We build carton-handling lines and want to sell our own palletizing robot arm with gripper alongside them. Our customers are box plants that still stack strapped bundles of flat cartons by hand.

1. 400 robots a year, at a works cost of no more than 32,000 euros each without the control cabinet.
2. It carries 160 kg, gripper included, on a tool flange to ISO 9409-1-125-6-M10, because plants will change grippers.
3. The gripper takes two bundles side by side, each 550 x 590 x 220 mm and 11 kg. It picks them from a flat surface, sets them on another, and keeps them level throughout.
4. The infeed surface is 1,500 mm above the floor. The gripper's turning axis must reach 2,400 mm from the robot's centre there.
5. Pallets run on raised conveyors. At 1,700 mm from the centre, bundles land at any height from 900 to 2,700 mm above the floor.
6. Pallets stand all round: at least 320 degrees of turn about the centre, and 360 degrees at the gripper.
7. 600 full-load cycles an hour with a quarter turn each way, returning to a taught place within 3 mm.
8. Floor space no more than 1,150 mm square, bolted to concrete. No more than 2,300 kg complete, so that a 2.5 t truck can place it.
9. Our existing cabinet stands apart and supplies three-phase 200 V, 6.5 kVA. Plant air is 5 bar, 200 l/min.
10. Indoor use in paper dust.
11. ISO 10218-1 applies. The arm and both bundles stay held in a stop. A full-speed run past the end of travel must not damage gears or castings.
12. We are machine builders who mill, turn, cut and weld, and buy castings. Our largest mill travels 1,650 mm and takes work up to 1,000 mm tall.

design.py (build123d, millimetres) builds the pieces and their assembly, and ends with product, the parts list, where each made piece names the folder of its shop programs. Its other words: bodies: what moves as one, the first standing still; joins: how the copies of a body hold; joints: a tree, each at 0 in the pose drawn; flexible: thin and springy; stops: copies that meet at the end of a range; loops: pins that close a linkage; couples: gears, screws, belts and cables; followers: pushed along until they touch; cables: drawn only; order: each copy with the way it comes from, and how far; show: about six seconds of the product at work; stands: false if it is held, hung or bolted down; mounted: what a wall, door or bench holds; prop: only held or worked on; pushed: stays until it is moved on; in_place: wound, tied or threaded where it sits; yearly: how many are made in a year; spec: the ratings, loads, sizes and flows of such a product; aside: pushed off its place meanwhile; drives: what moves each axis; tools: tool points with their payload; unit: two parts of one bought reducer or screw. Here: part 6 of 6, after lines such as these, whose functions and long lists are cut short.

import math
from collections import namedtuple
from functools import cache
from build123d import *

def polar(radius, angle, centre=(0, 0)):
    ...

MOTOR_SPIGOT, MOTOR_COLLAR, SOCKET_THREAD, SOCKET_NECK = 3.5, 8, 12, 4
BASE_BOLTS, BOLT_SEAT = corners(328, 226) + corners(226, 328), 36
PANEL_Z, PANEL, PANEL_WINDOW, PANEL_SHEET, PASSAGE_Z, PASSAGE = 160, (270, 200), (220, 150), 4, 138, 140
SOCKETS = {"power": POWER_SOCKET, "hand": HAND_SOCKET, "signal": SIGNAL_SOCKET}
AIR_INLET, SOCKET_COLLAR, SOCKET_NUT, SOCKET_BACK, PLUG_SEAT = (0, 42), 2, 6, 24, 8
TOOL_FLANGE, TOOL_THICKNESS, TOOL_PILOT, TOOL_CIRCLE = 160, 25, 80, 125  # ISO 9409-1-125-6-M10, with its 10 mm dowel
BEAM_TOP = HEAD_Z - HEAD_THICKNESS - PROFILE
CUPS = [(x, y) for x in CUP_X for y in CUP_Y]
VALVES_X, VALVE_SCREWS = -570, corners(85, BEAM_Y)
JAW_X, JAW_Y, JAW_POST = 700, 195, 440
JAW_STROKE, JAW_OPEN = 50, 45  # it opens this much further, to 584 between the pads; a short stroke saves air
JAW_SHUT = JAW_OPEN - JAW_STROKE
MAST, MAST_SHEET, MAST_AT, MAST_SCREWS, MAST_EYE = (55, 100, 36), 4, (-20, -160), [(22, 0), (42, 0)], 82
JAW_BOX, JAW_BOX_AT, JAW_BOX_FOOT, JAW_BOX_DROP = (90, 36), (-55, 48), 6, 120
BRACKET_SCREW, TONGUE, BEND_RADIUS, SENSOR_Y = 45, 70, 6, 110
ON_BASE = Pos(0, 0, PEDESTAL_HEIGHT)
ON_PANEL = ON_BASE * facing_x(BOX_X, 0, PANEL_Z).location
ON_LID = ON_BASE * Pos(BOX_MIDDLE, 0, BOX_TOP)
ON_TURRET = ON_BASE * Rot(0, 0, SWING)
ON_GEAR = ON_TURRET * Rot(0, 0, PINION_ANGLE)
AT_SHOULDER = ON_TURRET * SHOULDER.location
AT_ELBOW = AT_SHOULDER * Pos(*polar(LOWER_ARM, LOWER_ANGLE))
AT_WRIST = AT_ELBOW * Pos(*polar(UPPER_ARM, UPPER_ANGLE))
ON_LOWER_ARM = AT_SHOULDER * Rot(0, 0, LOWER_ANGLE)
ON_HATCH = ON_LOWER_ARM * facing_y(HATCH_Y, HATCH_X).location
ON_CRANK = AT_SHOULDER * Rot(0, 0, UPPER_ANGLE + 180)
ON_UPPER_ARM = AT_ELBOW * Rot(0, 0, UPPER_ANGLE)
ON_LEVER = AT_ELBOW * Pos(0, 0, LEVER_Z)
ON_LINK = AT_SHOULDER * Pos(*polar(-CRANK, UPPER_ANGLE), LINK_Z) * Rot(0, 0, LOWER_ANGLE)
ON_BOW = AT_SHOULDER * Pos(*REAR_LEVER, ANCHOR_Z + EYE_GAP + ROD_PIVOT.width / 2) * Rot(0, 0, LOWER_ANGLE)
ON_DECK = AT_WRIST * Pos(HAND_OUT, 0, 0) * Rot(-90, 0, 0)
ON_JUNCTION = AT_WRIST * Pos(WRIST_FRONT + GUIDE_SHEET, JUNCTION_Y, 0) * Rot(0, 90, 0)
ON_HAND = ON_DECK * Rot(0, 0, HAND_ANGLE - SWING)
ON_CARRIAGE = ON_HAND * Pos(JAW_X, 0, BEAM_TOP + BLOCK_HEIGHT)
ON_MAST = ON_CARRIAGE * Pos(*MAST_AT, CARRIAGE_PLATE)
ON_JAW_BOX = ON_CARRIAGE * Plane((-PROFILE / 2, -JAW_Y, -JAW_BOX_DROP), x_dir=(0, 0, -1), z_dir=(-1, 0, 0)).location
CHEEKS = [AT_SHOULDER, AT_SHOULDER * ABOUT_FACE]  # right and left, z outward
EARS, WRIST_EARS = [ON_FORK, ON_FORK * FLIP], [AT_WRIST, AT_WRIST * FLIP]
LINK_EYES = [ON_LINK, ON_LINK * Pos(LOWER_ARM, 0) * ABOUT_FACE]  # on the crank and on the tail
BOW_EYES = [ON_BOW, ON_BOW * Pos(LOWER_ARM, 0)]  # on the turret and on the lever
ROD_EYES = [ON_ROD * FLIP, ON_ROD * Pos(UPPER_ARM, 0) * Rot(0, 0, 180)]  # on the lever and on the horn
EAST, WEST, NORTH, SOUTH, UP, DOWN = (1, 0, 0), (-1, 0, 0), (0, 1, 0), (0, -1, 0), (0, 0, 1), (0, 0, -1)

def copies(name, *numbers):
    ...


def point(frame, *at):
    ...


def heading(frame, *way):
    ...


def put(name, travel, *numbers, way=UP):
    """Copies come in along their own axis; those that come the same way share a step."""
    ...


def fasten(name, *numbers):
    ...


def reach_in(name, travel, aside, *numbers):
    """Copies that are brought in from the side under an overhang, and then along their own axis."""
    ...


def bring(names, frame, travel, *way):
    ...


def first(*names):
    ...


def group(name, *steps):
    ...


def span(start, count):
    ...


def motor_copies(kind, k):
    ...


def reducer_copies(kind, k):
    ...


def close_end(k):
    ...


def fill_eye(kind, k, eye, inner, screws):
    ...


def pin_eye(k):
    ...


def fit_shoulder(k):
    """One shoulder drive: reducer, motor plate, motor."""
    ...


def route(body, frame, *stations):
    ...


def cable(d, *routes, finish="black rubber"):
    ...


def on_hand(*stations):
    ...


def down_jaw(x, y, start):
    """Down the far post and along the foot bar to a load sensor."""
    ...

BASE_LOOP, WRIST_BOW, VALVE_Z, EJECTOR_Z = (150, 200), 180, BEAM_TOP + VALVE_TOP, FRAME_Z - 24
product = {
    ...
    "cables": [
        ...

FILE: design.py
        # The trailing cable's arch bows outward, and the grey lead sags, by the slack that the jaw's full opening takes
        cable(8, on_hand(((VALVES_X + 60, -92, VALVE_Z - 18), SOUTH), ((-420, -134, BEAM_TOP - 8), EAST), ((200, -134, BEAM_TOP - 8), EAST), ((290, -195, BEAM_TOP + 25), (1, -1.5, 0.8))),
              route("jaw", ON_MAST, ((-205, -135, MAST_EYE + 5), (1, 0, 0.4)), ((-90, -50, MAST_EYE + 12), (1, 1.2, -0.1)),
                    ((0, 0, MAST_EYE), EAST), ((50, -35, MAST_EYE - 8), (0.2, -1, -0.2)), ((0, -72, 50), (-1, 0, -0.7))),
              route("jaw", ON_JAW_BOX, ((JAW_BOX_AT[0] - JAW_BOX[0] / 2, 0, JAW_BOX_AT[1]), EAST))),
        cable(8, route("jaw", ON_CARRIAGE, ((-45, JAW_BOX[1] / 2 - JAW_Y, -70), NORTH), ((-20, -145, -105), (0.4, 0, -1)), ((10, -100, -140), NORTH), ((25, 115, -140), NORTH)),
              down_jaw(27, SENSOR_Y, 260)),
        cable(5, on_hand(((VALVES_X + 24, 70, VALVE_Z - 18), NORTH), ((-420, 145, BEAM_TOP - 35), EAST), ((-40, 160, BEAM_TOP - 60), EAST), ((60, 170, BEAM_TOP - 100), (1, 0, -1)),
                         ((300, 170, BEAM_TOP - 230), EAST)),
              route("jaw", ON_CARRIAGE, ((-75, JAW_Y - 28, -110), (1, 0, 1.2))), down_jaw(-6, -SENSOR_Y, 360), finish="grey rubber")],
    "order": [
        *first(*copies("Pedestal foot")), *put("Pedestal leg", 20), *put("Pedestal top", 20), *put("Hatch wall", 20), *put("Pedestal wall", 20),
        *put("Floor anchor", 25), *put("Base dowel", 25),
        *group("swing unit",
               first("Turret-1"), put("Cable tube", 260), put("Grease plug", 12, 1), put("Arm buffer", 25, 1, 2),
               group("swing gearing", first(*reducer_copies("Swing reducer", 1)), put("Swing reducer O-ring", 15),
                     group("sun", first("Swing reducer input-1"), bring(["Sun bearing outer-1", "Sun bearing inner-1"], ON_GEAR, 15, *DOWN)), bring(["@sun"], ON_GEAR, 40),
                     put("Centre gear", 15), fasten("Gear screw"), bring(["Gear bearing outer-1", "Gear bearing inner-1"], ON_GEAR, 20)),
               bring(["@swing gearing"], ON_TURRET, 220, *DOWN), fasten("Swing case bolt"),
               group("dog", first("Swing dog-1"), put("Dog dowel", 35)), bring(["@dog"], ON_TURRET, 35, *DOWN), fasten("Dog screw"),
               group("base", first("Base-1"), put("Tube seal", 20, way=DOWN), group("stop ring", first("Stop ring-1"), put("Stop block", 10)), bring(["@stop ring"], ON_BASE, 125), put("Keeper screw", 35),
                     put("Buffer foot", 5), fasten("Foot screw"), put("Swing buffer", 18), fasten("Tube screw"),
                     put("Grease nipple", 12, 1), reach_in("Grease fitting", 12, UP, 1), put("Grease fitting", 12, 2), put("Bundle clamp", 10), fasten("Clamp screw", 1)),
               bring(["@base"], ON_BASE, 160, *DOWN), fasten("Swing carrier bolt"), put("Tube grommet", 25), put("Tube bush", 25)),
        *bring(["@swing unit"], ON_BASE, 30), *[step for k, at in enumerate(BASE_BOLTS, 1) for step in reach_in("Base bolt", 85, heading(ON_BASE, *at, 0), k)],
        *fasten("Earth screw"), *reach_in("Earth washer", 16, UP, 1), *reach_in("Earth nut", 16, UP, 1),
        *group("panel", first("Connector panel-1"), *[put(f"Base {kind} socket", 30, way=DOWN) + put(f"Base {kind} nut", 22) for kind in SOCKETS],
               put("Air inlet", 25), put("Thin nut", 22, 1)),
        *bring(["@panel"], ON_PANEL, 30), *fasten("Panel screw"),
        *group("lid", first("Box lid-1"), put("Board spacer", 6), put("Battery board", 5), fasten("Board screw")),
        *bring(["@lid"], ON_LID, 40), *fasten("Lid screw"), *put("Name plate", 5), *fasten("Name screw"),
        *put("Motor O-ring", 10), *group("swing motor", first(*motor_copies("Main motor", 1)), put("Swing pinion", 62, way=DOWN), close_end(1)),
        {"put": ["@swing motor"], "path": [[0, 0, 90], [300 * v for v in heading(ON_TURRET, *WEST)]]}, *fasten("Main motor bolt", 3, 4), *reach_in("Main motor bolt", 315, heading(ON_TURRET, *WEST), 1, 2),
        *group("lower arm", first("Lower arm-1"), bring(["Foot bearing outer-1", "Foot bearing inner-1"], ON_LOWER_ARM, 25, *DOWN),
               put("Arm buffer", 25, 3), put("Grease nipple", 12, 2),
               group("crank", first("Crank-1"), put("Crank stub", 50), put("Grease nipple", 12, 3)), bring(["@crank"], ON_CRANK, 30, *DOWN),
               put("Grommet", 15, 1), put("Elbow buffer", 200), put("Fold buffer", 60), put("Buffer screw", 200)),
        *bring(["@lower arm"], AT_SHOULDER, 500, *polar(1, 80), 0), *fit_shoulder(1), *fit_shoulder(2),
        *put("Stop pin", 170), *fasten("Stop screw"), *put("Stop sleeve", 80, way=DOWN),
        *group("upper arm", first("Upper arm-1"), put("Tail dowel", 25), put("Tail diamond pin", 25), put("Tail", 25, way=WEST), put("Tail washer", 230), put("Tail screw", 310), put("Tail plug", 70),
               put("Grommet", 15, 2, 3), put("Blank grommet", 15)),
        *bring(["@upper arm"], ON_UPPER_ARM, 200, 0, 1, 0), *put("Elbow shaft", 365, way=DOWN), *put("Elbow spacer", 160), *put("Elbow seal", 145, 1, 2, way=DOWN), *put("Elbow shim", 130),
        *[step for k, ear in enumerate(EARS, 1) for step in bring([f"Elbow bearing cup-{k}", f"Elbow bearing cone-{k}"], ear, 130)],
        *put("Elbow end plate", 15), *fasten("End screw", 7), *put("Elbow cap", 15), *put("Lever spacer", 105),
        *group("seal cap", first("Seal cap-1"), put("Elbow seal", 12, 3)), *bring(["@seal cap"], AT_ELBOW, 110), *fasten("Cap screw", *span(1, 12)),
        *group("drive link", first("Link tube-1"), put("Link eye", 20, way=WEST), fill_eye("Link", 1, LINK_EYES[0], 1, 1), fill_eye("Link", 2, LINK_EYES[1], 2, 5),
               put("Link spacer", 8, way=DOWN)),
        *bring(["@drive link"], ON_LINK, 140, 0, 1, 0), *put("Link pin", 130, way=DOWN), *close_end(2), *close_end(3),
        *group("wrist", first("Wrist-1"), put("Grease nipple", 12, 4), put("Hand seal", 150), put("Grommet", 15, 4),
               group("hand reducer", first(*reducer_copies("Hand reducer", 1)), put("Hand reducer O-ring", 35)), bring(["@hand reducer"], ON_DECK, 40, *DOWN), fasten("Hand case screw"),
               group("flange", first("Tool flange-1"), put("Tool dowel", 15), put("Grease plug", 12, 6)), bring(["@flange"], ON_DECK, 10, *DOWN), fasten("Flange screw"),
               group("hand motor", first(*motor_copies("Hand motor", 1)), put("Hand reducer input", 45, way=DOWN), fasten("Hand input screw")),
               bring(["@hand motor"], ON_DECK, 380), fasten("Hand motor bolt"),
               put("Hose guide", 10), bring(["Junction box-1", "Terminal strip-1"], ON_JUNCTION, 10), fasten("Junction screw"), put("Lead grommet", 75, 1, 2), put("Box gland", 10), put("Box vent", 10)),
        *bring(["@wrist"], AT_WRIST, 160, *EAST), *put("Wrist shaft", 205, way=DOWN), *put("Wrist spacer", 45), *put("Wrist seal", 40, 2, 3, way=DOWN), *put("Wrist shim", 25, 2, 3),
        *[step for k, ear in enumerate(WRIST_EARS, 3) for step in bring([f"Wrist bearing cup-{k}", f"Wrist bearing cone-{k}"], ear, 25)],
        *close_end(5), *close_end(6), *put("Wrist cap", 15), *fasten("Cap screw", *span(19, 12)),
        *group("lever", first("Lever-1"), put("Wrist seal", 12, 1), bring(["Wrist bearing cup-1", "Wrist bearing cone-1"], ON_LEVER, 90), put("Cone spacer", 70), put("Wrist shim", 35, 1),
               bring(["Wrist bearing cup-2", "Wrist bearing cone-2"], ON_LEVER, 35),
               group("rod", first("Rod tube-1"), put("Rod eye", 20, way=WEST), fill_eye("Rod", 3, ROD_EYES[0], 3, 17), fill_eye("Rod", 4, ROD_EYES[1], 4, 21),
                     put("Rod spacer", 8, 3, 4, way=DOWN)), bring(["@rod"], ROD_EYES[0], 10), pin_eye(3)),
        *bring(["@lever"], ON_LEVER, 90), *pin_eye(4), *close_end(4), *put("Lever cap", 15), *fasten("Cap screw", *span(13, 6)), *put("Lever cover", 12),
        *group("bow", first("Bow-1"), fill_eye("Rod", 1, BOW_EYES[0], 1, 9), fill_eye("Rod", 2, BOW_EYES[1], 2, 13), put("Rod spacer", 8, 1, 2, way=DOWN)),
        *bring(["@bow"], ON_BOW, 10), *pin_eye(1), *pin_eye(2),
        *put("Hand adapter", 20, way=DOWN), *group("drum", first("Hose drum-1"), put("Drum grommet", 90)), *bring(["@drum"], ON_HAND, 95, *DOWN), *put("Head plate", 15, way=DOWN), *fasten("Hand screw"),
        *group("hand",  # built and tried on a bench, and hung under the head plate by four screws
               first(*copies("Beam")), put("Slot nut M8", 1520, *span(1, 8), way=EAST), put("Slot nut M5", 1540, *span(1, 16), way=EAST),
               put("Beam end", 10), put("Blue beam end", 10), fasten("Profile screw", *span(1, 8)),
               *[bring([f"Guide rail-{k}", *copies("Guide block", 2 * k - 1, 2 * k)], ON_HAND, 5) for k in (1, 2)], put("Valve block", 5), fasten("Rail screw", *span(1, 4), *span(7, 4), *span(13, 4)),
               [{**step, "aside": {name: [130 * v for v in heading(ON_HAND, *WEST)] for name in copies("Guide block")}} for step in fasten("Rail screw", 5, 6, 11, 12)],
               group("cylinder", first("Cylinder barrel-1", "Cylinder rod-1"), put("Cylinder bracket", 140, 1, way=EAST), put("Cylinder bracket", 70, 2, way=WEST), fasten("Cylinder screw"),
                     put("Rod nut", 25, 2), put("Rod coupling", 20)),
               bring(["@cylinder"], ON_HAND, 90, *DOWN), fasten("Bracket screw", *span(1, 4)),
               put("Carriage", 5), fasten("Block screw"), put("Rod bracket", 25, way=EAST), fasten("Carriage screw", 1, 2), put("Rod nut", 18, 1),
               group("near post", first("Jaw post-1"), put("Slot nut M8", 80, 12, 13, way=EAST), put("Slot nut M5", 135, 19, way=WEST), put("Jaw box", 5), fasten("Unit screw", 11)),
               group("far post", first("Jaw post-2"), put("Slot nut M8", 80, 14, 15, way=EAST)),
               bring(["@near post"], ON_HAND, 10, *DOWN), bring(["@far post"], ON_HAND, 10, *DOWN), put("Washer", 5, 7, 8), fasten("Jaw screw"),
               put("Gusset", 10, way=(1, 0, -1)), fasten("Carriage screw", *span(3, 4)), fasten("Bracket screw", *span(5, 4)),
               put("Cable mast", 5), fasten("Unit screw", 12, 13), put("Lead grommet", 10, 4),
               group("foot bar", first("Foot bar-1"), put("Slot nut M8", 570, 9, 10, 11, way=EAST), put("Slot nut M5", 420, 17, 18, way=EAST), put("Load sensor", 5), fasten("Rail screw", 17, 18),
                     put("Toe", 5, way=DOWN), fasten("Toe screw"), put("Jaw pad", 8, 3, 4, 5)),
               bring(["@foot bar"], ON_HAND, 10, *DOWN), put("Washer", 5, 5, 6), fasten("Frame screw", 5, 6), put("Cross rail", 10, way=DOWN),
               group("frame", first("Frame plate-1"), put("Lead grommet", 10, 3), put("Air filter", 5), put("Regulator", 5), put("Ejector", 5), fasten("Unit screw", *span(1, 10)),
                     group("fence", first("Fence-1"), put("Finger", 5), fasten("Finger screw"), put("Jaw pad", 8, 1, 2)), bring(["@fence"], ON_HAND, 10, *DOWN), fasten("Fence screw")),
               bring(["@frame"], ON_HAND, 115, *DOWN), fasten("Frame screw", *span(1, 4)), put("Cup post", 10, way=DOWN),
               group("cups", first("Cup plate-1"), put("Cup stem", 40, way=DOWN), put("Thin nut", 30, *span(2, len(CUPS))), put("Suction cup", 15, way=DOWN)),
               bring(["@cups"], ON_HAND, 40, *DOWN), fasten("Post screw"), put("Hanger rail", 10)),
        *bring(["@hand"], ON_HAND, 120, *DOWN), *put("Washer", 200, *span(1, 4)), *put("Hanger screw", 340),
        *[step for plug in (*[f"Base {kind} plug" for kind in SOCKETS], "Swing power plug", "Swing encoder plug", "Hand power plug", "Hand encoder plug") for step in put(plug, SOCKET_THREAD + 2)],
        *[step for k, cheek in enumerate(CHEEKS, 1) for plug in ("Shoulder power plug", "Shoulder encoder plug") for step in reach_in(plug, SOCKET_THREAD + 2, heading(cheek), k)],
        *put("Cable clamp", 5), *fasten("Clamp screw", 2, 3), *group("hatch", first("Arm hatch-1"), put("Harness clamp", 5), fasten("Hatch clamp screw")),
        *bring(["@hatch"], ON_HATCH, 30), *put("Pedestal hatch", 5), *fasten("Hatch screw"), *put("Junction lid", 5), *fasten("Junction lid screw"),
        *group("bundle", first("Carton bundle-1"), [{"put": copies("Bundle strap"), "in_place": "tied"}]), *bring(["@bundle"], ON_HAND, 20, *DOWN)],
    "show": [{"move": dict(zip(("swing", "reach", "lift", "hand", "jaw"), pose)), "seconds": seconds} for *pose, seconds in (
        (0, -38, -55, 40, JAW_OPEN, 1), (-20, -14, -10, 0, JAW_SHUT, 1.2), (-140, -45, -20, -140, JAW_SHUT, 1.3), (-140, -50, -65, -140, JAW_OPEN, 1.2), (0, 0, 0, 0, 0, 1.6))],
    "spec": {"grams": 1985000, "volts": 200, "watts": 6500, "mates": [["Tool flange-1", f"PCD {TOOL_CIRCLE}"]],
             "flows": [{"of": "air", "bar": 5, "in": point(ON_PANEL, *AIR_INLET, PANEL_SHEET + 20), "out": point(ON_PANEL, *AIR_INLET, PANEL_SHEET - 20), "bore": 7}]},
    "stands": False,
    "mounted": copies("Pedestal foot") + copies("Floor anchor"),
}
